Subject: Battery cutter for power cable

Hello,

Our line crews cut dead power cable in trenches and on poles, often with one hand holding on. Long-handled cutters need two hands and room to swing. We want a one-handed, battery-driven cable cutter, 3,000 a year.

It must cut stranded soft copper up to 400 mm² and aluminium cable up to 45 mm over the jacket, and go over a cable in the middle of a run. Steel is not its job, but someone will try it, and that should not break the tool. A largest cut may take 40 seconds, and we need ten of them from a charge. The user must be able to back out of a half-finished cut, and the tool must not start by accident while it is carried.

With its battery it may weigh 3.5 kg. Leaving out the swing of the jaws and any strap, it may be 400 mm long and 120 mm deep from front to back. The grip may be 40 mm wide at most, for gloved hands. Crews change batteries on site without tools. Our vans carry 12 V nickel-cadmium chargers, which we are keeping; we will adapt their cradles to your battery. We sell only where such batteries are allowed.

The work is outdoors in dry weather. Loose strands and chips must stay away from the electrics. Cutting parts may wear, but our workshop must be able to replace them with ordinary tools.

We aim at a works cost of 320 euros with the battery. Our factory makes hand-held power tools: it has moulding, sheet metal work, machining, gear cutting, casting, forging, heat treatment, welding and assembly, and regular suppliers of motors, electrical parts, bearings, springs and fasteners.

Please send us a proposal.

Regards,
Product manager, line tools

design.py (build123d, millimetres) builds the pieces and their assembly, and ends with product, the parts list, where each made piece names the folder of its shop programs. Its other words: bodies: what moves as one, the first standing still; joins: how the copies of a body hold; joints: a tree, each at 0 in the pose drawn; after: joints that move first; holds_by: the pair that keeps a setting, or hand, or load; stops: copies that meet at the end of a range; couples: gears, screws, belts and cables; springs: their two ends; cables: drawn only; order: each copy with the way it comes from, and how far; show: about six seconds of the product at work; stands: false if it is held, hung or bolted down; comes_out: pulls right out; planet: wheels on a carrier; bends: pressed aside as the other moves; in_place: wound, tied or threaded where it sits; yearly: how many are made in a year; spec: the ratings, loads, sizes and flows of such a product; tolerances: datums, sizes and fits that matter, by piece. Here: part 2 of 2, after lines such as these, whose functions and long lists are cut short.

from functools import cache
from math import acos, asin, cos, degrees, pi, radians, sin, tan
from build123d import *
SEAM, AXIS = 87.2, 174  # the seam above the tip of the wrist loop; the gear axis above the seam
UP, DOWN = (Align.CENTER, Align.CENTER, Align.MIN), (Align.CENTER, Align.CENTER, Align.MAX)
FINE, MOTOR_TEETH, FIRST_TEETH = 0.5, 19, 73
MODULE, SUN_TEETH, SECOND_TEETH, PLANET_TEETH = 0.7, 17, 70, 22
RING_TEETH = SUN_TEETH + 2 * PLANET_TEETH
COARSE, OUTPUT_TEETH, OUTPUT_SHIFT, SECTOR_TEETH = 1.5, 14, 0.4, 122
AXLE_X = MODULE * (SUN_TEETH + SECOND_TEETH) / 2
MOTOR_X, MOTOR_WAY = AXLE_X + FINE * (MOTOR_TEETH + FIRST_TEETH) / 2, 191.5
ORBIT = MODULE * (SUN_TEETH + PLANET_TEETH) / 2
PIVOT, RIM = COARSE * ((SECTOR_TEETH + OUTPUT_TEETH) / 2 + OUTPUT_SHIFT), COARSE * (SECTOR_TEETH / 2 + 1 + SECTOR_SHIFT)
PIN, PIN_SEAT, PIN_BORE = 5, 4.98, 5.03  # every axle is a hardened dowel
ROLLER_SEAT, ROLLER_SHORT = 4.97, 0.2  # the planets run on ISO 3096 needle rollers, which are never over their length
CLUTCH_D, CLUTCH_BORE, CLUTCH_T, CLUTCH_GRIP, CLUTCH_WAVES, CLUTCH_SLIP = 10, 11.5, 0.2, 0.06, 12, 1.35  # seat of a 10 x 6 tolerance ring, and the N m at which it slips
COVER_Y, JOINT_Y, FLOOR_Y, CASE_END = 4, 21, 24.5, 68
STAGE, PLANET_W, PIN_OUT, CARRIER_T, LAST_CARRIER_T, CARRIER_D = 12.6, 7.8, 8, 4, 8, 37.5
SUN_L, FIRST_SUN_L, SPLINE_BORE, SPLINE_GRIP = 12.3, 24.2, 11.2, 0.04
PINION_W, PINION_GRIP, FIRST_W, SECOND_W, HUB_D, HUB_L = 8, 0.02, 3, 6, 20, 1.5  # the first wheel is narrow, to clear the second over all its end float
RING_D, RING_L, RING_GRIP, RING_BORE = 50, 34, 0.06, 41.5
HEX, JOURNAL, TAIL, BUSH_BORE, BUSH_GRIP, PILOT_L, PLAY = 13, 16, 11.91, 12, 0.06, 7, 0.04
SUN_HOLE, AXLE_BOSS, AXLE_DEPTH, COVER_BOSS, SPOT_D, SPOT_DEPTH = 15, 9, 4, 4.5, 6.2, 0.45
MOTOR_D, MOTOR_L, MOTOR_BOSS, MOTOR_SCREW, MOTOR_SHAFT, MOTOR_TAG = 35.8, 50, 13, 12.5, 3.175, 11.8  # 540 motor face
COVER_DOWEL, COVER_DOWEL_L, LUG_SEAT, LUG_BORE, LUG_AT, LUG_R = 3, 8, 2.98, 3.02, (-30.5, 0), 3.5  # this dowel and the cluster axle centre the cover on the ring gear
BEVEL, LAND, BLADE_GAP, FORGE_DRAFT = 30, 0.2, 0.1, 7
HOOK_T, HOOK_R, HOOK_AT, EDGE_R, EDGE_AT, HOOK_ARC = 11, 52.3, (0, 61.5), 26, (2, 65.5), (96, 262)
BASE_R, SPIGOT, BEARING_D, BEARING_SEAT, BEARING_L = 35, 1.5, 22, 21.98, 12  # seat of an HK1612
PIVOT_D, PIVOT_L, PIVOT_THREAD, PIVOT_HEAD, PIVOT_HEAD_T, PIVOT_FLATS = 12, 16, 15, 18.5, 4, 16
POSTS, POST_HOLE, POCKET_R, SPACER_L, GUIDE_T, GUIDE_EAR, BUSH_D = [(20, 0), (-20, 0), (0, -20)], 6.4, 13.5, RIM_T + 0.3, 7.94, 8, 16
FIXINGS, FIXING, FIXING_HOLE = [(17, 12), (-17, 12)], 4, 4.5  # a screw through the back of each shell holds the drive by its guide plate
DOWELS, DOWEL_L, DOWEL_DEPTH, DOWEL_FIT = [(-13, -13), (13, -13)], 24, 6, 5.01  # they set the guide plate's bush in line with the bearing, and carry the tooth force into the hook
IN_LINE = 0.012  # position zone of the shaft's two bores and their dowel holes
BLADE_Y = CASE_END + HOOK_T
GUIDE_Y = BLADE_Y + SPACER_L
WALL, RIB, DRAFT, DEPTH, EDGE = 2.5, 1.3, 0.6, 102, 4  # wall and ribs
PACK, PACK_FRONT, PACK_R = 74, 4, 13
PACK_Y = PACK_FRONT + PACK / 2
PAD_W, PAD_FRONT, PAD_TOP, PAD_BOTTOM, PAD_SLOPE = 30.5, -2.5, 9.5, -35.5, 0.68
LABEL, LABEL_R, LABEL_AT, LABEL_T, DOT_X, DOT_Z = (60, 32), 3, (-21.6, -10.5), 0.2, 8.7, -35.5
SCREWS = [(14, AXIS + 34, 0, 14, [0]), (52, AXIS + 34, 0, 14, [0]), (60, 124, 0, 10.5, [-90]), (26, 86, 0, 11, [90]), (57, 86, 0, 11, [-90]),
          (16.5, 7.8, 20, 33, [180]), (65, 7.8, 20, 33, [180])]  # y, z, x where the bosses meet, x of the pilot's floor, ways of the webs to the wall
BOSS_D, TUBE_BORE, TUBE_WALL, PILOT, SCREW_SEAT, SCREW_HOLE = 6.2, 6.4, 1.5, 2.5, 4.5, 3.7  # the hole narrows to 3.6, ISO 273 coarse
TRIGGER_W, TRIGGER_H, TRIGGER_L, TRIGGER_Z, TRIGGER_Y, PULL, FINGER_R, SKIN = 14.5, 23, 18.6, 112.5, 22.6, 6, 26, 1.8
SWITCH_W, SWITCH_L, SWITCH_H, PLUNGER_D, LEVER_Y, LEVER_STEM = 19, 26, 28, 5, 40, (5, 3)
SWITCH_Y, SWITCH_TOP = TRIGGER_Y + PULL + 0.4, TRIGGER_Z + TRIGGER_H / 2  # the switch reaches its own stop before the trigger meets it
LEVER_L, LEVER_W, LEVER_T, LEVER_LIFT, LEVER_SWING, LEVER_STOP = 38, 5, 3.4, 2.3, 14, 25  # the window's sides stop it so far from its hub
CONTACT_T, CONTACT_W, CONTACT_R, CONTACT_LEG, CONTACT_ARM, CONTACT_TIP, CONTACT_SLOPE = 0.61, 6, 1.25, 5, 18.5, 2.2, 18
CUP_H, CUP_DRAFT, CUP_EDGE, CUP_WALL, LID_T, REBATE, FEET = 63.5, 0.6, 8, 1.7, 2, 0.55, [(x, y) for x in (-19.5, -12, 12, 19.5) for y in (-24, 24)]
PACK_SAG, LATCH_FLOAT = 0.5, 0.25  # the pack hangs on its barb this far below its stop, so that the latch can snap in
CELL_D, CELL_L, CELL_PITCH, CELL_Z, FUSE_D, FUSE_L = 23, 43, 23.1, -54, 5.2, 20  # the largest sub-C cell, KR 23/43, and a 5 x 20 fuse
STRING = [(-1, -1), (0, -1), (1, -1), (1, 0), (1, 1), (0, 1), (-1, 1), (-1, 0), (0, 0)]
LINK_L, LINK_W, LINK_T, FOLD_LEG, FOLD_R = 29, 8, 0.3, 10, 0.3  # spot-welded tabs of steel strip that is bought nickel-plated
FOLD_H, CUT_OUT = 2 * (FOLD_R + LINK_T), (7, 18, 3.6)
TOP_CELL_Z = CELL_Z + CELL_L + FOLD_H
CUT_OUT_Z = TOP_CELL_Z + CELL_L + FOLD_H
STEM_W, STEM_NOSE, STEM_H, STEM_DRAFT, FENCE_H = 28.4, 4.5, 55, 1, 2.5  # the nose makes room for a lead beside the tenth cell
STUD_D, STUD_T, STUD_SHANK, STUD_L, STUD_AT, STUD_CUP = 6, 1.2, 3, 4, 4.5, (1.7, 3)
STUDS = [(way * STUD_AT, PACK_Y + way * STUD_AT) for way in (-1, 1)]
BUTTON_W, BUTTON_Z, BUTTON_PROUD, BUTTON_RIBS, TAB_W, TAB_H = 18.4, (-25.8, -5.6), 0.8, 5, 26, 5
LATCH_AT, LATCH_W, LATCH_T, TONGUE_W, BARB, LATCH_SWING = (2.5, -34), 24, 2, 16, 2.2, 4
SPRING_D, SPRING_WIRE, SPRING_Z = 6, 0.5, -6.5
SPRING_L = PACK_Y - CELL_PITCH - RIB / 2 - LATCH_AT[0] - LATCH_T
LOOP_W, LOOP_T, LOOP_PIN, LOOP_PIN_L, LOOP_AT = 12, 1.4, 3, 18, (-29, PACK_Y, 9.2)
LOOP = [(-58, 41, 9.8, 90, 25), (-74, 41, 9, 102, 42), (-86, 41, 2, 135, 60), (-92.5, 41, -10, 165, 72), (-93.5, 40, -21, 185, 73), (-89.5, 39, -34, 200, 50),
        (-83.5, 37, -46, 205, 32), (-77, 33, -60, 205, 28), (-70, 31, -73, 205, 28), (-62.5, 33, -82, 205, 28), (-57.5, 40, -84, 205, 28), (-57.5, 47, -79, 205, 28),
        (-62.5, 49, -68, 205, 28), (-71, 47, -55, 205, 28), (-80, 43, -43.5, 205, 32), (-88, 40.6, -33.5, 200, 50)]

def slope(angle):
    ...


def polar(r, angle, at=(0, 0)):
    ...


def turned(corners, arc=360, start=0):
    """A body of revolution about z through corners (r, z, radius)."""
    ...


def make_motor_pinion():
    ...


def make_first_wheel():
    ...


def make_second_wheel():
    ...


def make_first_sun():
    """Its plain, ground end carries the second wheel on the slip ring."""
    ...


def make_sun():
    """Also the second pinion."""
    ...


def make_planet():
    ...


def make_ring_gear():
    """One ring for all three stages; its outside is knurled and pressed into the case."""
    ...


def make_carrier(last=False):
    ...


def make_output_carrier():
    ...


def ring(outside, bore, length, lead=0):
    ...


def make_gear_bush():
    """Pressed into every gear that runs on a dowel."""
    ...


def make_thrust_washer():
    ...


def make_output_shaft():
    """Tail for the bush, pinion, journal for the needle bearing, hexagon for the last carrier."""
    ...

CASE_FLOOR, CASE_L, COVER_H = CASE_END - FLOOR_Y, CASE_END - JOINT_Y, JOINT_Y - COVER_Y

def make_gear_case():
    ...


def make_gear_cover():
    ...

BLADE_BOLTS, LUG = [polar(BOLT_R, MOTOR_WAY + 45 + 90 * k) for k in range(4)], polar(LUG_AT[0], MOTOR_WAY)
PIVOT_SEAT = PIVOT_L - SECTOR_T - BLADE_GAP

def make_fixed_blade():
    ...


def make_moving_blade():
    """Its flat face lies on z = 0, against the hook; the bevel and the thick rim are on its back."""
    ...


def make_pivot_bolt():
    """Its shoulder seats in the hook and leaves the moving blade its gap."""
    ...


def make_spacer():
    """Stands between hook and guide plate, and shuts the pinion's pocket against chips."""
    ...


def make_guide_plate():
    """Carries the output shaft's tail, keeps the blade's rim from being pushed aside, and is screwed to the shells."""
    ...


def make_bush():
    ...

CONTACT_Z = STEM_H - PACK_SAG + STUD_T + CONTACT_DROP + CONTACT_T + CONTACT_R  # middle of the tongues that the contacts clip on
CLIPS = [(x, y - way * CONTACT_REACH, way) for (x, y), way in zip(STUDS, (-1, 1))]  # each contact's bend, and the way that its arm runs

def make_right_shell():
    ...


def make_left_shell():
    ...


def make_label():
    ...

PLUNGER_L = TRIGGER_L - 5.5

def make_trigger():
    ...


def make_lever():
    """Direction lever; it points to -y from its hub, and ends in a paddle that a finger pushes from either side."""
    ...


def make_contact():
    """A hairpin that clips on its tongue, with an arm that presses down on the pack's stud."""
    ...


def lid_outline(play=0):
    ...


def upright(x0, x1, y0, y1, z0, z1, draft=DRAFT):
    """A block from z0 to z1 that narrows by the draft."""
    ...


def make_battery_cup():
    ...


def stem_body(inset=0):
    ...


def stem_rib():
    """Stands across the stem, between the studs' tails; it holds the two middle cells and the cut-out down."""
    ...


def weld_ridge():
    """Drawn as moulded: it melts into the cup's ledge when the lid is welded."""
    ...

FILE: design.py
def make_battery_lid():
    y, low = LATCH_AT[0], CELL_Z + CELL_L + LINK_T + 0.2
    with BuildPart() as lid:
        extrude(lid_outline(0.05), -LID_T, dir=(0, 0, 1))
        add(weld_ridge())
        add(stem_body())
        add(upright(-TAB_W / 2, TAB_W / 2, PAD_FRONT + 0.3, PAD_FRONT + 2.3, 0, -TAB_H))  # closes the button's window
        for row, spans in ((-1, [(-30, 30)]), (0, [(-31, -16), (16, 31)]), (1, [(-30, 30)])):  # these ribs hold the cells down; the first seats the spring
            at = PACK_Y + row * CELL_PITCH
            add([upright(*span, at - RIB / 2, at + RIB / 2 + 0.2, -LID_T, low) for span in spans])
        add(upright(-RIB / 2, RIB / 2, PACK_Y - 11, PACK_Y + 8, STEM_H, STEM_H + FENCE_H))  # keeps metal from bridging the studs
        add(stem_body(SKIN) - stem_rib(), mode=Mode.SUBTRACT)
        with Locations(*STUDS):
            Hole((STUD_SHANK - 0.05) / 2)
        far = y + LATCH_T / cos(radians(LATCH_SWING)) - LATCH_AT[1] * slope(LATCH_SWING)
        add(upright(-TONGUE_W / 2 - 0.3, TONGUE_W / 2 + 0.3, y, far, 0, -LID_T, 0), mode=Mode.SUBTRACT)  # its ends stop the latch
    return lid.part


def make_latch():
    """A lever on a bead, with a ribbed button and a barb; z points out of the pack, y up from the bead."""
    y, z = LATCH_AT
    catch, tall, high = WALL + PACK_SAG + 0.02 - z, BUTTON_Z[1] - BUTTON_Z[0], y - PAD_FRONT + BUTTON_PROUD - 0.6
    with BuildPart() as latch:
        with BuildSketch():
            Rectangle(LATCH_W, -z - LID_T - 0.02, align=(Align.CENTER, Align.MIN))
            Rectangle(TONGUE_W, catch + 4.4, align=(Align.CENTER, Align.MIN))
        extrude(amount=-LATCH_T)
        Cylinder(LATCH_T, LATCH_W, rotation=(0, 90, 0))
        with BuildSketch(Plane.YZ):
            Polygon((catch, 0), (catch + 4.3, 0), (catch + 0.7, BARB), (catch, BARB), align=None)
        extrude(amount=TONGUE_W / 2, both=True)
        middle = sum(BUTTON_Z) / 2 - z
        with BuildSketch():
            with Locations((0, middle)):
                RectangleRounded(BUTTON_W, tall, 1)
        extrude(amount=high, taper=1)
        with BuildSketch(Plane.YZ):
            with Locations((middle, high)):
                with GridLocations((tall - 0.8) / BUTTON_RIBS, 0, BUTTON_RIBS, 1):
                    Trapezoid((tall - 0.8) / BUTTON_RIBS - 0.4, 0.6, 35, align=(Align.CENTER, Align.MIN))
        extrude(amount=BUTTON_W / 2 - 1, both=True)
        with BuildSketch(Plane.XY.offset(-LATCH_T)):
            with Locations((0, middle)):
                RectangleRounded(BUTTON_W - 2 * SKIN, tall - 2 * SKIN, 1)
            with Locations((0, SPRING_Z - z)):
                Circle(SPRING_D / 2 + 0.2, mode=Mode.SUBTRACT)
        extrude(amount=high + LATCH_T - 1.5, taper=1, mode=Mode.SUBTRACT)
        with Locations((0, SPRING_Z - z, -LATCH_T)):
            Cone(SPRING_D / 2 - 1.1, SPRING_D / 2 - 0.7, 4, align=DOWN)  # spigot for the spring
    return latch.part


def make_latch_spring():
    return ring(SPRING_D, SPRING_D - 2 * SPRING_WIRE, SPRING_L)


def make_link():
    with BuildPart() as link:
        with BuildSketch():
            RectangleRounded(LINK_L, LINK_W, 1)
        extrude(amount=LINK_T)
    return link.part


def make_folded_link():
    """Joins two parts that stand on each other: spot-welded to both while it is open, then folded."""
    r = (FOLD_H - LINK_T) / 2
    with BuildPart() as link:
        with BuildSketch(Plane.XZ):
            with BuildLine():
                Line((FOLD_LEG, r), (0, r))
                JernArc((0, r), (-1, 0), r, 180)
                Line((0, -r), (FOLD_LEG, -r))
            trace(line_width=LINK_T)
        extrude(amount=LINK_W / 2, both=True)
    return link.part


def make_stud():
    """Pack terminal; the lead is soldered into its cup and drawn through the stem, and the knurled shank is pressed in behind it."""
    with BuildPart() as stud:
        Cylinder(STUD_D / 2, STUD_T, align=DOWN)
        Cylinder(STUD_SHANK / 2, STUD_L, align=UP)
        chamfer(stud.edges().group_by(Axis.Z)[-1], 0.3)
        with Locations((0, 0, STUD_L)):
            Hole(STUD_CUP[0] / 2, STUD_CUP[1])
    return stud.part

# ---------------------------------------------------------------- bought parts

def make_screw(d, length, head, high, kind, key=2.5):
    """A socket "cap", "button", "flat" (countersunk) or cross-recessed "pan" screw."""
    r, rim = d / 2, head / 2
    top = {"cap": [(r, 0, 0), (rim, 0, 0), (rim, high, 0.3), (0, high, 0)], "flat": [(r, -high, 0), (rim, 0, 0), (0, 0, 0)],
           "button": [(r, 0, 0), (rim, 0, 0), (rim, high, high - 0.5), (0, high, 0)], "pan": [(r, 0, 0), (rim, 0, 0), (rim, high, high / 2), (0, high, 0)]}[kind]
    point = (0.1 * d, 0.8 * d) if kind == "pan" else (0.4 * d, 0.1 * d)
    with BuildPart() as screw:
        add(turned([(0, -length, 0), (point[0], -length, 0), (r, point[1] - length, 0), *top]))
        with BuildSketch(Plane.XY.offset(top[-1][1])):
            if kind == "pan":
                Rectangle(d, 0.7)
                Rectangle(0.7, d)
            else:
                RegularPolygon(key / 2, 6, major_radius=False)
        extrude(amount=-0.55 * high, mode=Mode.SUBTRACT)
    return screw.part


def make_lock_nut():
    with BuildPart() as nut:
        with BuildSketch():
            RegularPolygon(13 / 2, 6, major_radius=False, rotation=30)
        extrude(amount=6.8)
        add(turned([(4, 0, 0), (6.5, 0, 0), (8, 1.2, 0), (8, 5.6, 0), (6.5, 6.8, 0), (4, 6.8, 0)]), mode=Mode.INTERSECT)
        add(turned([(4, 6.8, 0), (6.1, 6.8, 0), (6.1, 9.2, 1), (4, 9.2, 0)]))
    return nut.part


def make_dowel(d, length):
    with BuildPart() as dowel:
        Cylinder(d / 2, length, align=UP)
        chamfer(dowel.edges().filter_by(GeomType.CIRCLE), 0.3)
    return dowel.part


def make_spring_pin():
    with BuildPart() as pin:
        add(ring(LOOP_PIN, LOOP_PIN - 0.6, LOOP_PIN_L))
        Box(0.36, LOOP_PIN, LOOP_PIN_L, align=(Align.CENTER, Align.MAX, Align.MIN), mode=Mode.SUBTRACT)
    return pin.part


def make_slip_ring():
    """A split spring band whose waves grip the first sun: the overload clutch."""
    wave = (CLUTCH_BORE - CLUTCH_D) / 4
    with BuildPart() as band:
        add(ring(CLUTCH_BORE + CLUTCH_GRIP, CLUTCH_BORE - 2 * CLUTCH_T, SECOND_W))
        with Locations((0, 0, SECOND_W / 2)):
            with PolarLocations((CLUTCH_D - CLUTCH_GRIP) / 2 + wave, CLUTCH_WAVES, 180 / CLUTCH_WAVES):
                Cylinder(wave, SECOND_W - 1)
        Box(CLUTCH_BORE, 0.5, SECOND_W, align=(Align.MIN, Align.CENTER, Align.MIN), mode=Mode.SUBTRACT)
    return band.part


def make_bearing_cup():
    with BuildPart() as cup:
        Cylinder(BEARING_D / 2, BEARING_L)
        fillet(cup.edges().filter_by(GeomType.CIRCLE), 0.8)
        Cylinder(BEARING_D / 2 - 1, BEARING_L - 2, mode=Mode.SUBTRACT)
        Hole(JOURNAL / 2 + 0.4)
    return cup.part


def make_needles():
    with BuildPart() as needles:
        Cylinder(JOURNAL / 2 + 1.5, BEARING_L - 2.2)
        Hole(JOURNAL / 2 + 0.6)
        with PolarLocations(JOURNAL / 2 + 1, 22):
            Cylinder(0.99, BEARING_L - 3.4)
    return needles.part


def make_motor():
    with BuildPart() as motor:
        Cylinder(MOTOR_D / 2, MOTOR_L - 7, align=DOWN)
        fillet(motor.faces().sort_by(Axis.Z)[-1].edges(), 0.9)
        Cylinder(MOTOR_D / 2 - 0.5, MOTOR_L, align=DOWN)
        Cylinder(MOTOR_BOSS / 2, MOTOR_L + 3, align=DOWN)
        Cylinder(MOTOR_BOSS / 2, 4.5, align=UP)
        Hole(MOTOR_SHAFT / 2 + 0.02, 5.5)
        with GridLocations(0, 2 * MOTOR_SCREW, 1, 2):
            Hole(3 / 2, 6)
        with Locations((0, MOTOR_TAG, -MOTOR_L), (0, -MOTOR_TAG, -MOTOR_L)):
            Box(3.6, 0.4, 6, align=DOWN)
        with Locations((MOTOR_D / 2, 0, -12), (-MOTOR_D / 2, 0, -12)):
            Box(4, 12.5, 12, mode=Mode.SUBTRACT)
    return motor.part


def make_motor_shaft():
    """Its rear end, in the motor's rear boss, stands on the anvil while the pinion is pressed on; only the front end is drawn"""
    with BuildPart() as shaft:
        with Locations((0, 0, 13)):
            Cylinder(MOTOR_SHAFT / 2, 18.4, align=DOWN)
        chamfer(shaft.edges().group_by(Axis.Z)[-1], 0.2)
    return shaft.part


SWITCH_TAGS = [(0, y, SWITCH_TOP - SWITCH_H - 2) for y in (PACK_Y + 4, PACK_Y - 4)] + [(x, LEVER_Y + 10, SWITCH_TOP + 2) for x in (-4, 4)]


def make_switch_body():
    with BuildPart() as body:
        with Locations((0, SWITCH_Y + SWITCH_L / 2, SWITCH_TOP)):
            Box(SWITCH_W, SWITCH_L, SWITCH_H, align=DOWN)
        with Locations(*SWITCH_TAGS):
            Box(4.8, 0.6, 5)
        with Locations(Plane((0, SWITCH_Y, TRIGGER_Z), z_dir=(0, 1, 0))):
            add(turned([(0, 0, 0), (PLUNGER_D / 2 + 0.05, 0, 0), (PLUNGER_D / 2 + 0.05, 6, 0), (4.05, 6, 0), (4.05, 8 + PULL, 0), (0, 8 + PULL, 0)]), mode=Mode.SUBTRACT)
        with Locations((0, LEVER_Y, SWITCH_TOP)):
            add(turned([(0, 0, 0), (3.05, 0, 0), (3.05, -3, 0), (4.05, -3, 0), (4.05, -5.1, 0), (0, -5.1, 0)]), mode=Mode.SUBTRACT)
    return body.part


def make_switch_plunger():
    tip = TRIGGER_Y - PLUNGER_L - SWITCH_Y
    return turned([(0, tip, 0), (PLUNGER_D / 2, tip, 0), (PLUNGER_D / 2, 6, 0), (4, 6, 0), (4, 8, 0), (0, 8, 0)])


def make_switch_reverser():
    with BuildPart() as reverser:
        add(turned([(0, 0.3, 0), (3, 0.3, 0), (3, -3.05, 0), (4, -3.05, 0), (4, -5.05, 0), (0, -5.05, 0)]))
        Box(*LEVER_STEM, LEVER_LIFT + LEVER_T, align=UP)
    return reverser.part


def make_cell():
    return turned([(0, 0, 0), (CELL_D / 2, 0, 0.8), (CELL_D / 2, CELL_L - 1, 0.8), (4.5, CELL_L - 1, 0), (4.5, CELL_L, 0), (0, CELL_L, 0)])


def make_cut_out():
    """Its can is one pole and its tag the other."""
    with BuildPart() as cut_out:
        Box(*CUT_OUT, align=UP)
        with Locations((0, 7, 0)):
            Box(3, 0.5, 8, align=UP)
    return cut_out.part


def make_fuse():
    return make_dowel(FUSE_D, FUSE_L)


def make_wrist_loop():
    x, y, z = LOOP_AT
    rows = [(-PACK / 2 - 4, y, z, 90, 0), *LOOP]
    path = Edge.make_spline([r[:3] for r in rows], [(-1, 0, 0), (-0.4, -0.05, 0.9)], parameters=list(range(len(rows))))
    sections = []
    for k in range(3 * len(rows) - 2):
        a, b, f = rows[k // 3], rows[min(k // 3 + 1, len(rows) - 1)], k % 3 / 3
        heading, lean = (radians(a[i] + f * (b[i] - a[i])) for i in (3, 4))
        at, way = (Vector(v) for v in (path.geom_adaptor().Value(k / 3), path.geom_adaptor().DN(k / 3, 1)))
        width = Vector(cos(lean) * cos(heading), sin(lean), cos(lean) * sin(heading))
        sections.append(Wire.make_rect(LOOP_W, LOOP_T, Plane(at, x_dir=way.cross(width).cross(way), z_dir=way)))
    with BuildPart() as loop:
        with BuildSketch(Plane.XY.offset(z - LOOP_W / 2)):
            with Locations((x, y)):
                Circle(LOOP_PIN / 2 + LOOP_T)
                Rectangle(x - rows[0][0], LOOP_T, align=(Align.MAX, Align.CENTER))
                Circle(LOOP_PIN / 2 + 0.05, mode=Mode.SUBTRACT)
        extrude(amount=LOOP_W)
        add(Solid.make_loft(sections))
    return loop.part


# ---------------------------------------------------------------- assembly

TOOL, BATTERY = Pos(0, 0, SEAM), Pos(0, 0, SEAM - PACK_SAG)


def seat(at, y, turn=0):
    """A place in the head, `at` from the gear axis, with z toward the front."""
    return TOOL * Pos(at[0], y, AXIS + at[1]) * Rot(90, 0, 0) * Rot(0, 0, turn)


def meshed(turn, count, way, mate):
    """How far a gear of `mate` teeth is turned when it meshes, in direction `way`, with one of `count` teeth."""
    return way + 180 - (180 - count * (way - turn)) / mate


def spot(place, *at):
    return list((place * Pos(*at)).position)


O, AXLE_AT, MOTOR_AT, OVER = (0, 0), polar(AXLE_X, MOTOR_WAY), polar(MOTOR_X, MOTOR_WAY), Rot(180, 0, 0)
TRAIN = meshed(0, SECTOR_TEETH, 270, OUTPUT_TEETH)
CLUSTER = meshed(TRAIN, SECOND_TEETH, MOTOR_WAY, SUN_TEETH)
ROTOR = meshed(CLUSTER, FIRST_TEETH, MOTOR_WAY, MOTOR_TEETH)
CARRIER_Y = [FLOOR_Y + (k + 1) * STAGE - CARRIER_T for k in range(3)]  # front faces
PLANETS = [(polar(ORBIT, TRAIN + 120 * i), y, meshed(TRAIN, SUN_TEETH, TRAIN + 120 * i, PLANET_TEETH)) for y in CARRIER_Y for i in range(3)]
BUSHED = {**{f"Planet-{k + 1}": [seat(at, y - 0.1)] for k, (at, y, _) in enumerate(PLANETS)}, **{f"Sun-{k + 1}": [seat(O, y + (SUN_L + PLANET_W) / 2)] for k, y in enumerate(CARRIER_Y[:2])},
          "Second pinion-1": [seat(AXLE_AT, JOINT_Y - (SUN_L - PLANET_W) / 2)], "First sun-1": [seat(O, CARRIER_Y[0] - 0.3), seat(O, CARRIER_Y[0] - 0.1 - FIRST_SUN_L) * OVER]}
CASE, MOTOR, CLUTCH = seat(O, CASE_END, MOTOR_WAY), seat(MOTOR_AT, FLOOR_Y, MOTOR_WAY), seat(O, CARRIER_Y[0] - 0.2 - FIRST_SUN_L + SECOND_W, TRAIN)
ROLLERS = [PIN_OUT + thickness - ROLLER_SHORT for thickness in (CARRIER_T, LAST_CARRIER_T)]
CELLS = [(x * CELL_PITCH, PACK_Y + y * CELL_PITCH) for x, y in STRING]
CONTACTS = [TOOL * Pos(x, y, CONTACT_Z) * Rot(0, 0, 90 * way) for x, y, way in CLIPS]
WELL = polar(CELL_PITCH / 2 ** 0.5, 45, CELLS[0])  # the gap between four cells
LATCH = BATTERY * Pos(0, *LATCH_AT) * Rot(90, 0, 0)

if __name__ == "__main__":
    sun, planet, carrier, washer, cell, link, contact, stud, fold = make_sun(), make_planet(), make_carrier(), make_thrust_washer(), make_cell(), make_link(), make_contact(), make_stud(), make_folded_link()
    short_pin, long_pin = (make_dowel(PIN, length) for length in ROLLERS)
    shell_screw, motor_screw, cover_screw = make_screw(2.9, 13, 5.5, 2.4, "pan"), make_screw(3, 6, 5.5, 3, "cap"), make_screw(3, 25, 6.72, 1.86, "flat", 2)
    blade_screw, guide_screw = make_screw(4, 20, 8.96, 2.48, "flat"), make_screw(6, 30, 13.44, 3.72, "flat", 4)
    gear_bush, drive_screw = make_gear_bush(), make_screw(FIXING, 8, 7.6, 2.2, "button")
    assembly = Compound(children=[
        TOOL * make_left_shell(),  # Left shell-1
        TOOL * make_right_shell(),  # Right shell-1
        *[TOOL * Pos(joint - SCREW_SEAT, y, z) * Rot(0, -90, 0) * shell_screw for y, z, joint, *_ in SCREWS],  # Shell screw
        TOOL * Rot(0, 0, -DRAFT) * Pos(LABEL_AT[0], 0, AXIS + LABEL_AT[1]) * Rot(90, 0, 0) * make_label(),  # Label-1
        CASE * make_gear_case(),  # Gear case-1
        seat(O, JOINT_Y, MOTOR_WAY) * make_gear_cover(),  # Gear cover-1
        *[seat(at, COVER_Y + 0.1) * cover_screw for at in BLADE_BOLTS],  # Cover screw
        seat(O, COVER_Y + 60.3) * make_dowel(PIN, 60),  # Main axle-1
        seat(AXLE_AT, COVER_Y + 20.3) * make_dowel(PIN, 20),  # Cluster axle-1
        seat(LUG, FLOOR_Y) * make_dowel(COVER_DOWEL, COVER_DOWEL_L),  # Cover dowel-1
        MOTOR * make_motor(),  # Motor-1
        MOTOR * make_motor_shaft(),  # Motor shaft-1
        *[CASE * Pos(MOTOR_X, way * MOTOR_SCREW, CASE_L - SPOT_DEPTH) * motor_screw for way in (-1, 1)],  # Motor screw
        seat(MOTOR_AT, JOINT_Y - 1.5, ROTOR) * make_motor_pinion(),  # Motor pinion-1
        seat(AXLE_AT, JOINT_Y - 0.1 - HUB_L - FIRST_W, CLUSTER) * OVER * make_first_wheel(),  # First wheel-1
        seat(AXLE_AT, JOINT_Y - 0.1 - SUN_L, CLUSTER) * OVER * sun,  # Second pinion-1
        CLUTCH * make_second_wheel(),  # Second wheel-1
        CLUTCH * make_slip_ring(),  # Slip ring-1
        seat(O, CARRIER_Y[0] - 0.2, TRAIN) * make_first_sun(),  # First sun-1
        seat(O, FLOOR_Y + RING_L, TRAIN) * make_ring_gear(),  # Ring gear-1
        *[seat(O, y - PIN_OUT - 0.1) * washer for y in CARRIER_Y],  # Thrust washer
        *[seat(at, y - 0.1, turn) * planet for at, y, turn in PLANETS],  # Planet
        *[place * gear_bush for places in BUSHED.values() for place in places],  # Gear bush
        *[seat(at, y + CARRIER_T) * short_pin for at, y, _ in PLANETS[:6]],  # Planet pin
        *[seat(at, y + LAST_CARRIER_T) * long_pin for at, y, _ in PLANETS[6:]],  # Long planet pin
        *[seat(O, y + CARRIER_T, TRAIN) * carrier for y in CARRIER_Y[:2]],  # Carrier
        *[seat(O, y + SUN_L, TRAIN) * sun for y in CARRIER_Y[:2]],  # Sun
        seat(O, CARRIER_Y[2] + LAST_CARRIER_T, TRAIN) * make_output_carrier(),  # Output carrier-1
        seat(O, GUIDE_Y - BLADE_GAP, TRAIN) * make_output_shaft(),  # Output shaft-1
        seat(O, BLADE_Y) * make_fixed_blade(),  # Fixed blade-1
        seat(O, BLADE_Y - (HOOK_T + SPIGOT) / 2) * make_bearing_cup(),  # Bearing cup-1
        seat(O, BLADE_Y - (HOOK_T + SPIGOT) / 2) * make_needles(),  # Bearing needles-1
        *[seat(at, BLADE_Y - 0.1) * OVER * blade_screw for at in BLADE_BOLTS],  # Blade screw
        seat((0, PIVOT), BLADE_Y + BLADE_GAP / 2) * make_moving_blade(),  # Moving blade-1
        seat((0, PIVOT), BLADE_Y - PIVOT_SEAT + PIVOT_L) * make_pivot_bolt(),  # Pivot bolt-1
        seat((0, PIVOT), CASE_END) * ring(16, 8.4, 1.6),  # Pivot washer-1
        seat((0, PIVOT), CASE_END - 1.6) * make_lock_nut(),  # Pivot nut-1
        seat(O, GUIDE_Y) * make_spacer(),  # Spacer-1
        *[seat(at, BLADE_Y - DOWEL_DEPTH + DOWEL_L) * make_dowel(PIN, DOWEL_L) for at in DOWELS],  # Guide dowel
        seat(O, GUIDE_Y + GUIDE_T) * make_guide_plate(),  # Guide plate-1
        seat(O, GUIDE_Y + GUIDE_T) * make_bush(),  # Bush-1
        *[seat(at, GUIDE_Y + GUIDE_T - 0.1) * OVER * guide_screw for at in POSTS],  # Guide screw
        *[seat(at, DEPTH - abs(at[0]) * slope(DRAFT)) * OVER * drive_screw for at in FIXINGS],  # Drive screw
        TOOL * make_switch_body(),  # Switch body-1
        TOOL * Pos(0, SWITCH_Y, TRIGGER_Z) * Rot(-90, 0, 0) * make_switch_plunger(),  # Switch plunger-1
        TOOL * Pos(0, LEVER_Y, SWITCH_TOP) * make_switch_reverser(),  # Switch reverser-1
        TOOL * Pos(0, TRIGGER_Y, TRIGGER_Z) * Rot(90, 0, 0) * make_trigger(),  # Trigger-1
        TOOL * Pos(0, LEVER_Y, SWITCH_TOP) * make_lever(),  # Direction lever-1
        *[place * contact for place in CONTACTS],  # Contact
        TOOL * make_wrist_loop(),  # Wrist loop-1
        TOOL * Pos(*LOOP_AT[:2], 0.1) * make_spring_pin(),  # Loop pin-1
        BATTERY * make_battery_cup(),  # Battery cup-1
        BATTERY * make_battery_lid(),  # Battery lid-1
        LATCH * make_latch(),  # Latch-1
        LATCH * Pos(0, SPRING_Z - LATCH_AT[1], -LATCH_T - SPRING_L) * make_latch_spring(),  # Latch spring-1
        *[BATTERY * Pos(*at, CELL_Z + k % 2 * CELL_L) * Rot(180 * k, 0, 0) * cell for k, at in enumerate(CELLS)],  # Cell
        BATTERY * Pos(0, PACK_Y, TOP_CELL_Z) * cell,  # Cell-10
        *[BATTERY * Pos(0, PACK_Y + 4 - FOLD_LEG, z - FOLD_H / 2) * Rot(0, 0, 90) * fold for z in (TOP_CELL_Z, CUT_OUT_Z)],  # Folded link
        *[BATTERY * Pos((a[0] + b[0]) / 2, (a[1] + b[1]) / 2, CELL_Z + (-LINK_T if k % 2 else CELL_L)) * Rot(0, 0, 90 * (a[0] == b[0])) * link for k, (a, b) in enumerate(zip(CELLS, CELLS[1:]))],  # Link
        BATTERY * Pos(*polar(5, 45, CELLS[0]), CELL_Z - LINK_T) * Rot(0, 0, 45) * link,  # Link-9
        BATTERY * Pos(0, PACK_Y, CUT_OUT_Z) * make_cut_out(),  # Thermal cut-out-1
        BATTERY * Pos(*WELL, CELL_Z) * make_fuse(),  # Fuse-1

        *[BATTERY * Pos(*at, STEM_H) * OVER * stud for at in STUDS],  # Terminal stud
    ])


STEEL, GEAR, ALLOY = "steel", "case-hardening steel 16MnCr5", "alloy steel 42CrMo4"  # 42CrMo4 bar comes quenched and tempered to 30 HRC; the blades are hardened after machining
PACK_OUT = 70


def made(name, material, finish, **more):
    return {name: {"folder": name.lower().replace(" ", "_"), "material": material, "finish": finish, **more}}


def bought(name, what, finish=None, material=None, grams=None, **more):
    return {name: {"bought": what, **({"finish": finish} if finish else {}), **({"material": material, "grams": grams} if material else {}), **more}}


def copies(name, *numbers):
    return [f"{name}-{n}" for n in numbers or (1,)]


def put(names, way, travel):
    return {"put": names.split(", ") if isinstance(names, str) else names, "from": way, "travel": travel}


def bushes(gear):
    return [f"Gear bush-{k + 1}" for k, host in enumerate(HOSTS) if host == gear]


def hinge(name, on, at, **more):
    return {"name": name, "type": "hinge", "on": on, "moves": name, "at": spot(seat(at, CASE_END), 0, 0, 0), "axis": FRONT, **more}


def in_line(bore, dowel_hole, size):
    """A bore of the output shaft and the dowel holes beside it, held closely to each other."""
    return [{"at": [*at, DOWEL_DEPTH / 2], "d": d, "size": size, "position": IN_LINE} for at, d in zip((O, *DOWELS), (bore, dowel_hole, dowel_hole))]


def wire(colour, body, *points):
    """A lead through points of the tool or the pack; it runs from each toward the next."""
    ways = [Vector(points[min(k + 1, len(points) - 1)]) - Vector(points[max(k - 1, 0)]) for k in range(len(points))]
    return {"d": 2.2, "finish": f"{colour} rubber", "through": [[body, spot(BATTERY if body == "pack" else TOOL, *p), list(w.normalized())] for p, w in zip(points, ways)]}


FRONT, BACK, RIGHT, LEFT, ABOVE, BELOW = [0, -1, 0], [0, 1, 0], [1, 0, 0], [-1, 0, 0], [0, 0, 1], [0, 0, -1]
STAGES = [("second wheel", "First sun-1", "carrier 1"), ("carrier 1", "Sun-1", "carrier 2"), ("carrier 2", "Sun-2", "output")]
PINS = copies("Planet pin", *range(1, 7)) + copies("Long planet pin", 1, 2, 3)
CARRIERS = ["Carrier-1", "Carrier-2", "Output carrier-1"]
HOSTS = [gear for gear, places in BUSHED.items() for _ in places]
STAGE_RATIO = SUN_TEETH / (SUN_TEETH + RING_TEETH)
MOTOR_TAGS = [spot(TOOL.inverse() * MOTOR, 0, way * MOTOR_TAG, -MOTOR_L - 5) for way in (-1, 1)]
CONTACT_TAGS = [spot(TOOL.inverse() * place, CONTACT_LEG - 2, 0, CONTACT_R + CONTACT_T) for place in CONTACTS]
STUD_TAILS = [(*at, STEM_H - STUD_L) for at in STUDS]
SWITCH, DRIVE_MOTOR, NEEDLES = "reversing trigger switch for cordless tools, 24 V DC 20 A, with brake and three detents", "small brushed DC motor 540, 12 V, 15000 rpm", "drawn cup needle bearing HK1612, 16 x 22 x 12"

product = {
    "name": "Cordless cable cutter, 12 V",
    "yearly": 3000,
    "stands": False,
    "pieces": {
        **made("Left shell", "PA6-GF30", "#2e2e30 plastic"), **made("Right shell", "PA6-GF30", "#2e2e30 plastic"), **made("Label", "PET", "#cfcfcf plastic"),
        **made("Gear case", "aluminium A380", "aluminium"), **made("Gear cover", "aluminium A380", "aluminium"),
        **made("Motor pinion", GEAR, STEEL), **made("First wheel", ALLOY, STEEL), **made("Second wheel", ALLOY, STEEL), **made("First sun", GEAR, STEEL),
        **made("Sun", GEAR, STEEL), **made("Second pinion", GEAR, STEEL, folder="sun"), **made("Planet", GEAR, STEEL), **made("Ring gear", ALLOY, STEEL), **made("Gear bush", "phosphor bronze", "bronze"),
        **made("Carrier", ALLOY, STEEL), **made("Output carrier", ALLOY, STEEL), **made("Thrust washer", "spring steel", STEEL), **made("Output shaft", GEAR, STEEL),
        **made("Fixed blade", ALLOY, "blackened steel"), **made("Moving blade", ALLOY, "blackened steel"), **made("Pivot bolt", ALLOY, "blackened steel"),
        **made("Spacer", "aluminium 6061-T6", "aluminium"), **made("Guide plate", ALLOY, "blackened steel"), **made("Bush", "phosphor bronze", "bronze"),
        **made("Trigger", "acetal (POM)", "#454547 plastic"), **made("Direction lever", "acetal (POM)", "#2e2e30 plastic"), **made("Contact", "phosphor bronze", "nickel", flexible=True),
        **made("Battery cup", "ABS", "#2e2e30 plastic"), **made("Battery lid", "ABS", "#454547 plastic"), **made("Latch", "acetal (POM)", "#77777a plastic"),
        **made("Latch spring", "spring steel", STEEL), **made("Link", "steel DC01", "nickel"), **made("Folded link", "steel DC01", "nickel"), **made("Terminal stud", "brass C360", "nickel"),
        **bought("Shell screw", "TAPPING 2.9x13"), **bought("Motor screw", "ISO4762 M3x6"), **bought("Cover screw", "ISO10642 M3x25"), **bought("Blade screw", "ISO10642 M4x20"),
        **bought("Guide screw", "ISO10642 M6x30"), **bought("Drive screw", "ISO7380 M4x8"), **bought("Pivot washer", "ISO7089 M8", "blackened steel"), **bought("Pivot nut", "ISO7040 M8", "zinc steel"),
        **bought("Loop pin", "slotted spring pin ISO 13337 3 x 18, light duty, 3.5 kN", "oiled spring steel", "spring steel", 0.3, flexible=True),
        **{name: {"bought": f"hardened dowel pin {d} m6 x {length}, steel, ISO 8734", "material": "hardened steel, 60 HRC", "finish": "ground steel", "grams": round(0.0062 * d * d * length, 1)}
           for name, d, length in (("Main axle", PIN, 60), ("Cluster axle", PIN, 20), ("Guide dowel", PIN, DOWEL_L), ("Cover dowel", COVER_DOWEL, COVER_DOWEL_L))},
        **{name: {"bought": f"needle roller pin {PIN} x {length:g}, flat ends, ISO 3096", "material": "hardened steel, 60 HRC", "finish": "ground steel", "grams": round(0.154 * length, 1)}
           for name, length in zip(("Planet pin", "Long planet pin"), ROLLERS)},
        **bought("Slip ring", f"tolerance ring {CLUTCH_D} x {SECOND_W} for torque limiting, slips at {CLUTCH_SLIP} N m +-15%", "bright steel", "spring steel", 0.4, flexible=True),
        **bought("Motor", DRIVE_MOTOR, "zinc steel", STEEL, 158.4, threads=[{"male": False, "d": 3, "pitch": 0.5, "from": [0, y, 0], "to": [0, y, -3]} for y in (-MOTOR_SCREW, MOTOR_SCREW)]),
        **bought("Motor shaft", DRIVE_MOTOR, STEEL, STEEL, 1),
        **bought("Bearing cup", NEEDLES, "bright steel", "case-hardened sheet steel", 6.6), **bought("Bearing needles", NEEDLES, "bright steel", "bearing steel 100Cr6", 5.4),
        **bought("Switch body", SWITCH, "black plastic", "pa6", 24), **bought("Switch plunger", SWITCH, "black plastic", "pa6", 1), **bought("Switch reverser", SWITCH, "black plastic", "pa6", 1),
        **bought("Cell", "NiCd cell sub-C KR 23/43, 1.2 V 1.2 Ah, sleeved", "#c8b48c plastic", STEEL, 50),
        **bought("Thermal cut-out", "self-resetting bimetal protector for battery packs, opens at 70 C or 13 A, 24 V", STEEL, STEEL, 2),
        **bought("Fuse", "ceramic fuse 5 x 20, 20 A, solder ends", "nickel", "brass", 1),
        **bought("Wrist loop", "sewn wrist strap, 12 mm nylon webbing", "#262626 fabric", "fabric", 3),
    },
    "bodies": {
        "frame": ["Left shell-1"],
        "motor": ["Motor shaft-1", "Motor pinion-1"],
        "cluster": ["First wheel-1", "Second pinion-1", *bushes("Second pinion-1")],
        "second wheel": ["Second wheel-1", "Slip ring-1", "First sun-1", *bushes("First sun-1")],  # one body up to the ring's slip torque
        "carrier 1": ["Carrier-1", "Sun-1", *bushes("Sun-1"), *PINS[:3]],
        "carrier 2": ["Carrier-2", "Sun-2", *bushes("Sun-2"), *PINS[3:6]],
        "output": ["Output carrier-1", "Output shaft-1", "Bearing needles-1", *PINS[6:]],  # the needles' cage turns at about half the shaft's speed
        **{f"planet {k}": [f"Planet-{k}", *bushes(f"Planet-{k}")] for k in range(1, 10)},
        "blade": ["Moving blade-1"],
        "trigger": ["Trigger-1", "Switch plunger-1"],
        "lever": ["Direction lever-1", "Switch reverser-1"],
        "pack": ["Battery cup-1", "Battery lid-1", "Latch spring-1", "Thermal cut-out-1", "Fuse-1", *copies("Terminal stud", 1, 2), *copies("Cell", *range(1, 11)), *copies("Link", *range(1, 10)), *copies("Folded link", 1, 2)],
        "latch": ["Latch-1"],
    },
    "joins": [
        # The machine screws go in with thread locker, which is no join here
        ["Label-1", "Left shell-1", "glue"],  # its end also sticks to the right shell
        ["Loop pin-1", "Left shell-1", "press"],
        *[[contact, "Left shell-1", "clamp"] for contact in copies("Contact", 1, 2)],
        *[[a, b, "press"] for a, b in [("Motor pinion-1", "Motor shaft-1"), ("Second pinion-1", "First wheel-1"), ("Slip ring-1", "Second wheel-1"), ("First sun-1", "Slip ring-1"), ("Sun-1", "Carrier-1"), ("Sun-2", "Carrier-2"),
                                       ("Ring gear-1", "Gear case-1"), ("Main axle-1", "Gear cover-1"), ("Cluster axle-1", "Gear cover-1"), ("Bearing cup-1", "Fixed blade-1"), ("Bush-1", "Guide plate-1"),
                                       ("Guide dowel-1", "Fixed blade-1"), ("Guide dowel-2", "Fixed blade-1"), ("Cover dowel-1", "Gear cover-1"),
                                       ("Trigger-1", "Switch plunger-1"), ("Direction lever-1", "Switch reverser-1"), ("Terminal stud-1", "Battery lid-1"), ("Terminal stud-2", "Battery lid-1")]],
        *[[pin, CARRIERS[k // 3], "press"] for k, pin in enumerate(PINS)], *[[bush, gear, "press"] for gear in BUSHED for bush in bushes(gear)],
        *[[f"Link-{k}", f"Cell-{k + n}", "weld"] for k in range(1, 9) for n in (0, 1)],
        ["Link-9", "Cell-1", "weld"], ["Fuse-1", "Link-9", "solder"], ["Battery lid-1", "Battery cup-1", "weld"],  # the lid is welded ultrasonically, on its ridge
        *[[f"Folded link-{k}", part, "weld"] for k, part in ((1, "Cell-9"), (1, "Cell-10"), (2, "Cell-10"), (2, "Thermal cut-out-1"))],
    ],
    "joints": [
        hinge("motor", "frame", MOTOR_AT), hinge("cluster", "frame", AXLE_AT), *[hinge(name, "frame", O) for name in ("second wheel", "carrier 1", "carrier 2", "output")],
        *[hinge(f"planet {k + 1}", STAGES[k // 3][2], at) for k, (at, _, _) in enumerate(PLANETS)],
        hinge("blade", "frame", (0, PIVOT)),
        {"name": "lever", "type": "hinge", "on": "frame", "moves": "lever", "at": spot(TOOL, 0, LEVER_Y, SWITCH_TOP), "axis": ABOVE, "range": [-LEVER_SWING, LEVER_SWING], "holds_by": ["Switch reverser-1", "Switch body-1"]},
        {"name": "trigger", "type": "slide", "on": "frame", "moves": "trigger", "at": spot(TOOL, 0, SWITCH_Y, TRIGGER_Z), "axis": BACK, "range": [0, PULL], "after": {"lever": -LEVER_SWING}},  # either side of neutral frees it
        {"name": "pack", "type": "slide", "on": "frame", "moves": "pack", "at": spot(BATTERY, 0, PACK_Y, 0), "axis": BELOW, "range": [-PACK_SAG, PACK_OUT], "comes_out": True,
         "after": {"latch": LATCH_SWING}, "holds_by": ["Latch-1", "Left shell-1"]},
        {"name": "latch", "type": "hinge", "on": "pack", "moves": "latch", "at": spot(LATCH, 0, 0, 0), "axis": LEFT, "range": [0, LATCH_SWING]},
    ],
    "stops": [
        {"joint": "lever", "at": -LEVER_SWING, "between": ["Direction lever-1", "Left shell-1"]}, {"joint": "lever", "at": LEVER_SWING, "between": ["Direction lever-1", "Right shell-1"]},
        *[{"joint": "trigger", "at": at, "between": ["Switch plunger-1", "Switch body-1"]} for at in (0, PULL)],
        {"joint": "pack", "at": -PACK_SAG, "between": ["Battery cup-1", "Left shell-1"]},
        *[{"joint": "latch", "at": at, "between": ["Latch-1", "Battery lid-1"]} for at in (0, LATCH_SWING)],
    ],
    "couples": [
        {"follows": "cluster", "drive": "motor", "ratio": -MOTOR_TEETH / FIRST_TEETH, "between": ["First wheel-1", "Motor pinion-1"]},
        {"follows": "second wheel", "drive": "cluster", "ratio": -SUN_TEETH / SECOND_TEETH, "between": ["Second wheel-1", "Second pinion-1"]},
        *[{"follows": carrier, "drive": drive, "ratio": STAGE_RATIO, "planet": True, "between": [f"Planet-{3 * k + 1}", sun]} for k, (drive, sun, carrier) in enumerate(STAGES)],
        *[{"follows": f"planet {k + 1}", "drive": STAGES[k // 3][2], "ratio": -RING_TEETH / PLANET_TEETH, "planet": True, "between": [f"Planet-{k + 1}", "Ring gear-1"]} for k in range(9)],
        {"follows": "blade", "drive": "output", "ratio": -OUTPUT_TEETH / SECTOR_TEETH, "between": ["Moving blade-1", "Output shaft-1"]},  # in mesh from 79 to -42 degrees only; the hand swings it through the rest of its turn
    ],
    "bends": [[f"Contact-{k}", f"Terminal stud-{k}"] for k in (1, 2)],
    "springs": [{"copy": "Latch spring-1", "from": ["pack", spot(BATTERY, 0, LATCH_AT[0] + LATCH_T + SPRING_L, SPRING_Z)], "to": ["latch", spot(BATTERY, 0, LATCH_AT[0] + LATCH_T, SPRING_Z)]}],
    "cables": [
        wire("black", "pack", (*WELL, CELL_Z + FUSE_L), (*WELL, -12), (-4, 27.5, -3), (0, 27.2, 8), (0, 27.2, 36), (-3, 32, 46), STUD_TAILS[0]),
        wire("red", "pack", (0, PACK_Y + 7, CUT_OUT_Z + 7), STUD_TAILS[1]),
        *[wire(colour, "frame", tag, (tag[0] / 2, (tag[1] + end[1]) / 2, 74), (0, end[1], 84), end) for colour, tag, end in zip(("black", "red"), CONTACT_TAGS, SWITCH_TAGS)],
        *[wire(colour, "frame", start, (start[0], 52 + d, 136), (-20, 53 + d, 140), (-30 - d, 54, 150 + d), (-30.5 - d, 66, 151 + d), (-31 - d, 82, 152 + d), (end[0] + 6, 87 + d, end[2]), end)
          for colour, start, end, d in zip(("red", "black"), SWITCH_TAGS[2:], MOTOR_TAGS, (-1.2, 1.2))],
    ],
    "order": [  # the gears are greased as they go in, and the leads are soldered on before studs and contacts are fitted
        {"group": "drive", "steps": [
            *[{"group": gear, "steps": [{"put": [gear]}, *[put(bush, way, 15) for bush, way in zip(bushes(gear), (BACK, FRONT))]]} for gear in BUSHED],
            {"put": ["Gear case-1"]}, put("Thrust washer-1", BACK, 50), put("Ring gear-1", BACK, 50),
            {"group": "motor", "steps": [{"put": ["Motor-1", "Motor shaft-1"]}, put("Motor pinion-1", FRONT, 15)]}, put("@motor", BACK, 65), put(copies("Motor screw", 1, 2), FRONT, 10),
            {"group": "cluster", "steps": [{"put": ["First wheel-1"]}, put("@Second pinion-1", FRONT, 15)]},
            {"group": "second wheel", "steps": [{"put": ["Second wheel-1"]}, put("Slip ring-1", BACK, 10), put("@First sun-1", BACK, 15)]},
            {"group": "cover", "steps": [{"put": ["Gear cover-1"]}, put("Main axle-1, Cluster axle-1, Cover dowel-1", BACK, 20), put("@second wheel", BACK, 65), put("@cluster", BACK, 25)]},
            put("@cover", FRONT, 65), put(copies("Cover screw", 1, 2, 3, 4), FRONT, 30),
            *[step for k, carrier in enumerate(CARRIERS) for step in [
                *([put(copies("Thrust washer", k + 1), BACK, 50)] if k else []), *[put(f"@Planet-{3 * k + n}", BACK, 50) for n in (1, 2, 3)],
                {"group": carrier, "steps": [{"put": [carrier]}, put(PINS[3 * k:3 * k + 3], BACK, 20), *[put(f"@Sun-{k + 1}", BACK, 20)] * (k < 2)]}, put("@" + carrier, BACK, 50)]],
            {"group": "hook", "steps": [{"put": ["Fixed blade-1"]}, put("Bearing cup-1, Bearing needles-1", BACK, 15), put(copies("Guide dowel", 1, 2), BACK, 10)]}, put("@hook", BACK, 20), put(copies("Blade screw", 1, 2, 3, 4), BACK, 25),
            put("Output shaft-1", BACK, 30), put("Moving blade-1", BACK, 20), put("Pivot bolt-1", BACK, 35), put("Pivot washer-1", FRONT, 15), put("Pivot nut-1", FRONT, 15),
            put("Spacer-1", BACK, 25), {"group": "guide", "steps": [{"put": ["Guide plate-1"]}, put("Bush-1", BACK, 10)]}, put("@guide", BACK, 15), put(copies("Guide screw", 1, 2, 3), BACK, 35)]},
        {"group": "switch", "steps": [{"put": ["Switch body-1", "Switch plunger-1", "Switch reverser-1"]}, put("Trigger-1", FRONT, 20), put("Direction lever-1", ABOVE, 10)]},
        {"group": "pack", "steps": [
            {"group": "cells", "steps": [{"put": ["Cell-1"]}, put("Link-9", BELOW, 5), put("Fuse-1", ABOVE, 30),
                                         *[step for k in range(1, 9) for step in (put(copies("Link", k), ABOVE if k % 2 else BELOW, 5), put(copies("Cell", k + 1), BELOW if k % 2 else ABOVE, 50))],
                                         *[put(name, ABOVE, 10) for name in ("Folded link-1", "Cell-10", "Folded link-2", "Thermal cut-out-1")]]},  # these two links are folded after welding
            {"group": "lid", "steps": [{"put": ["Battery lid-1"]}, put(copies("Terminal stud", 1, 2), ABOVE, 10), {"put": ["Latch-1"], "path": [[0, BARB + 0.05, 0], [0, 0, -25]]}, put("Latch spring-1", BELOW, 15)]},
            {"put": ["Battery cup-1"]}, put("@cells", ABOVE, 60), put("@lid", ABOVE, 80)]},
        {"put": ["Left shell-1"]}, {"put": ["Wrist loop-1"], "in_place": "threaded"}, put("Loop pin-1", BELOW, 20), put("Contact-1", RIGHT, 35), put("Contact-2", RIGHT, 25),
        put("@drive", RIGHT, 130), put("@switch", RIGHT, 35), put("Right shell-1", RIGHT, 70), put(copies("Shell screw", *range(1, len(SCREWS) + 1)), LEFT, 90),
        put(copies("Drive screw", 1, 2), BACK, 12), put("Label-1", FRONT, 5), put("@pack", BELOW, PACK_OUT),  # the barb's ramp swings the latch aside on the way
    ],
    "tolerances": {
        "Fixed blade": {"features": in_line(BEARING_SEAT, PIN_SEAT, "H6")},
        "Guide plate": {"datums": [[0, POCKET_R, GUIDE_T], *[[*at, GUIDE_T / 2] for at in DOWELS]], "features": in_line(BUSH_D, DOWEL_FIT, "H7")},
    },
    "spec": {
        "size": [None, 102, 368], "grams": 2720, "volts": 12,
        # For copper and aluminium only. On a jam the slip ring lets go at 660 to 890 N m on the blade, about half of the motor's stall
        "loads": [{"joint": "blade", "newton_metres": 640}],  # 20 kN at 32 mm from the pivot; the motor gives it at 0.08 N m and 11 A
    },
    "show": [
        {"move": {"lever": LEVER_SWING}, "seconds": 0.4}, {"move": {"trigger": PULL}, "seconds": 0.3}, {"move": {"motor": -990000}, "seconds": 2, "steady": True},
        {"move": {"trigger": 0}, "seconds": 0.2}, {"move": {"lever": -LEVER_SWING}, "seconds": 0.4}, {"move": {"trigger": PULL}, "seconds": 0.3}, {"move": {"motor": 495000}, "seconds": 3, "steady": True},
        {"move": {"trigger": 0}, "seconds": 0.2},
    ],
}
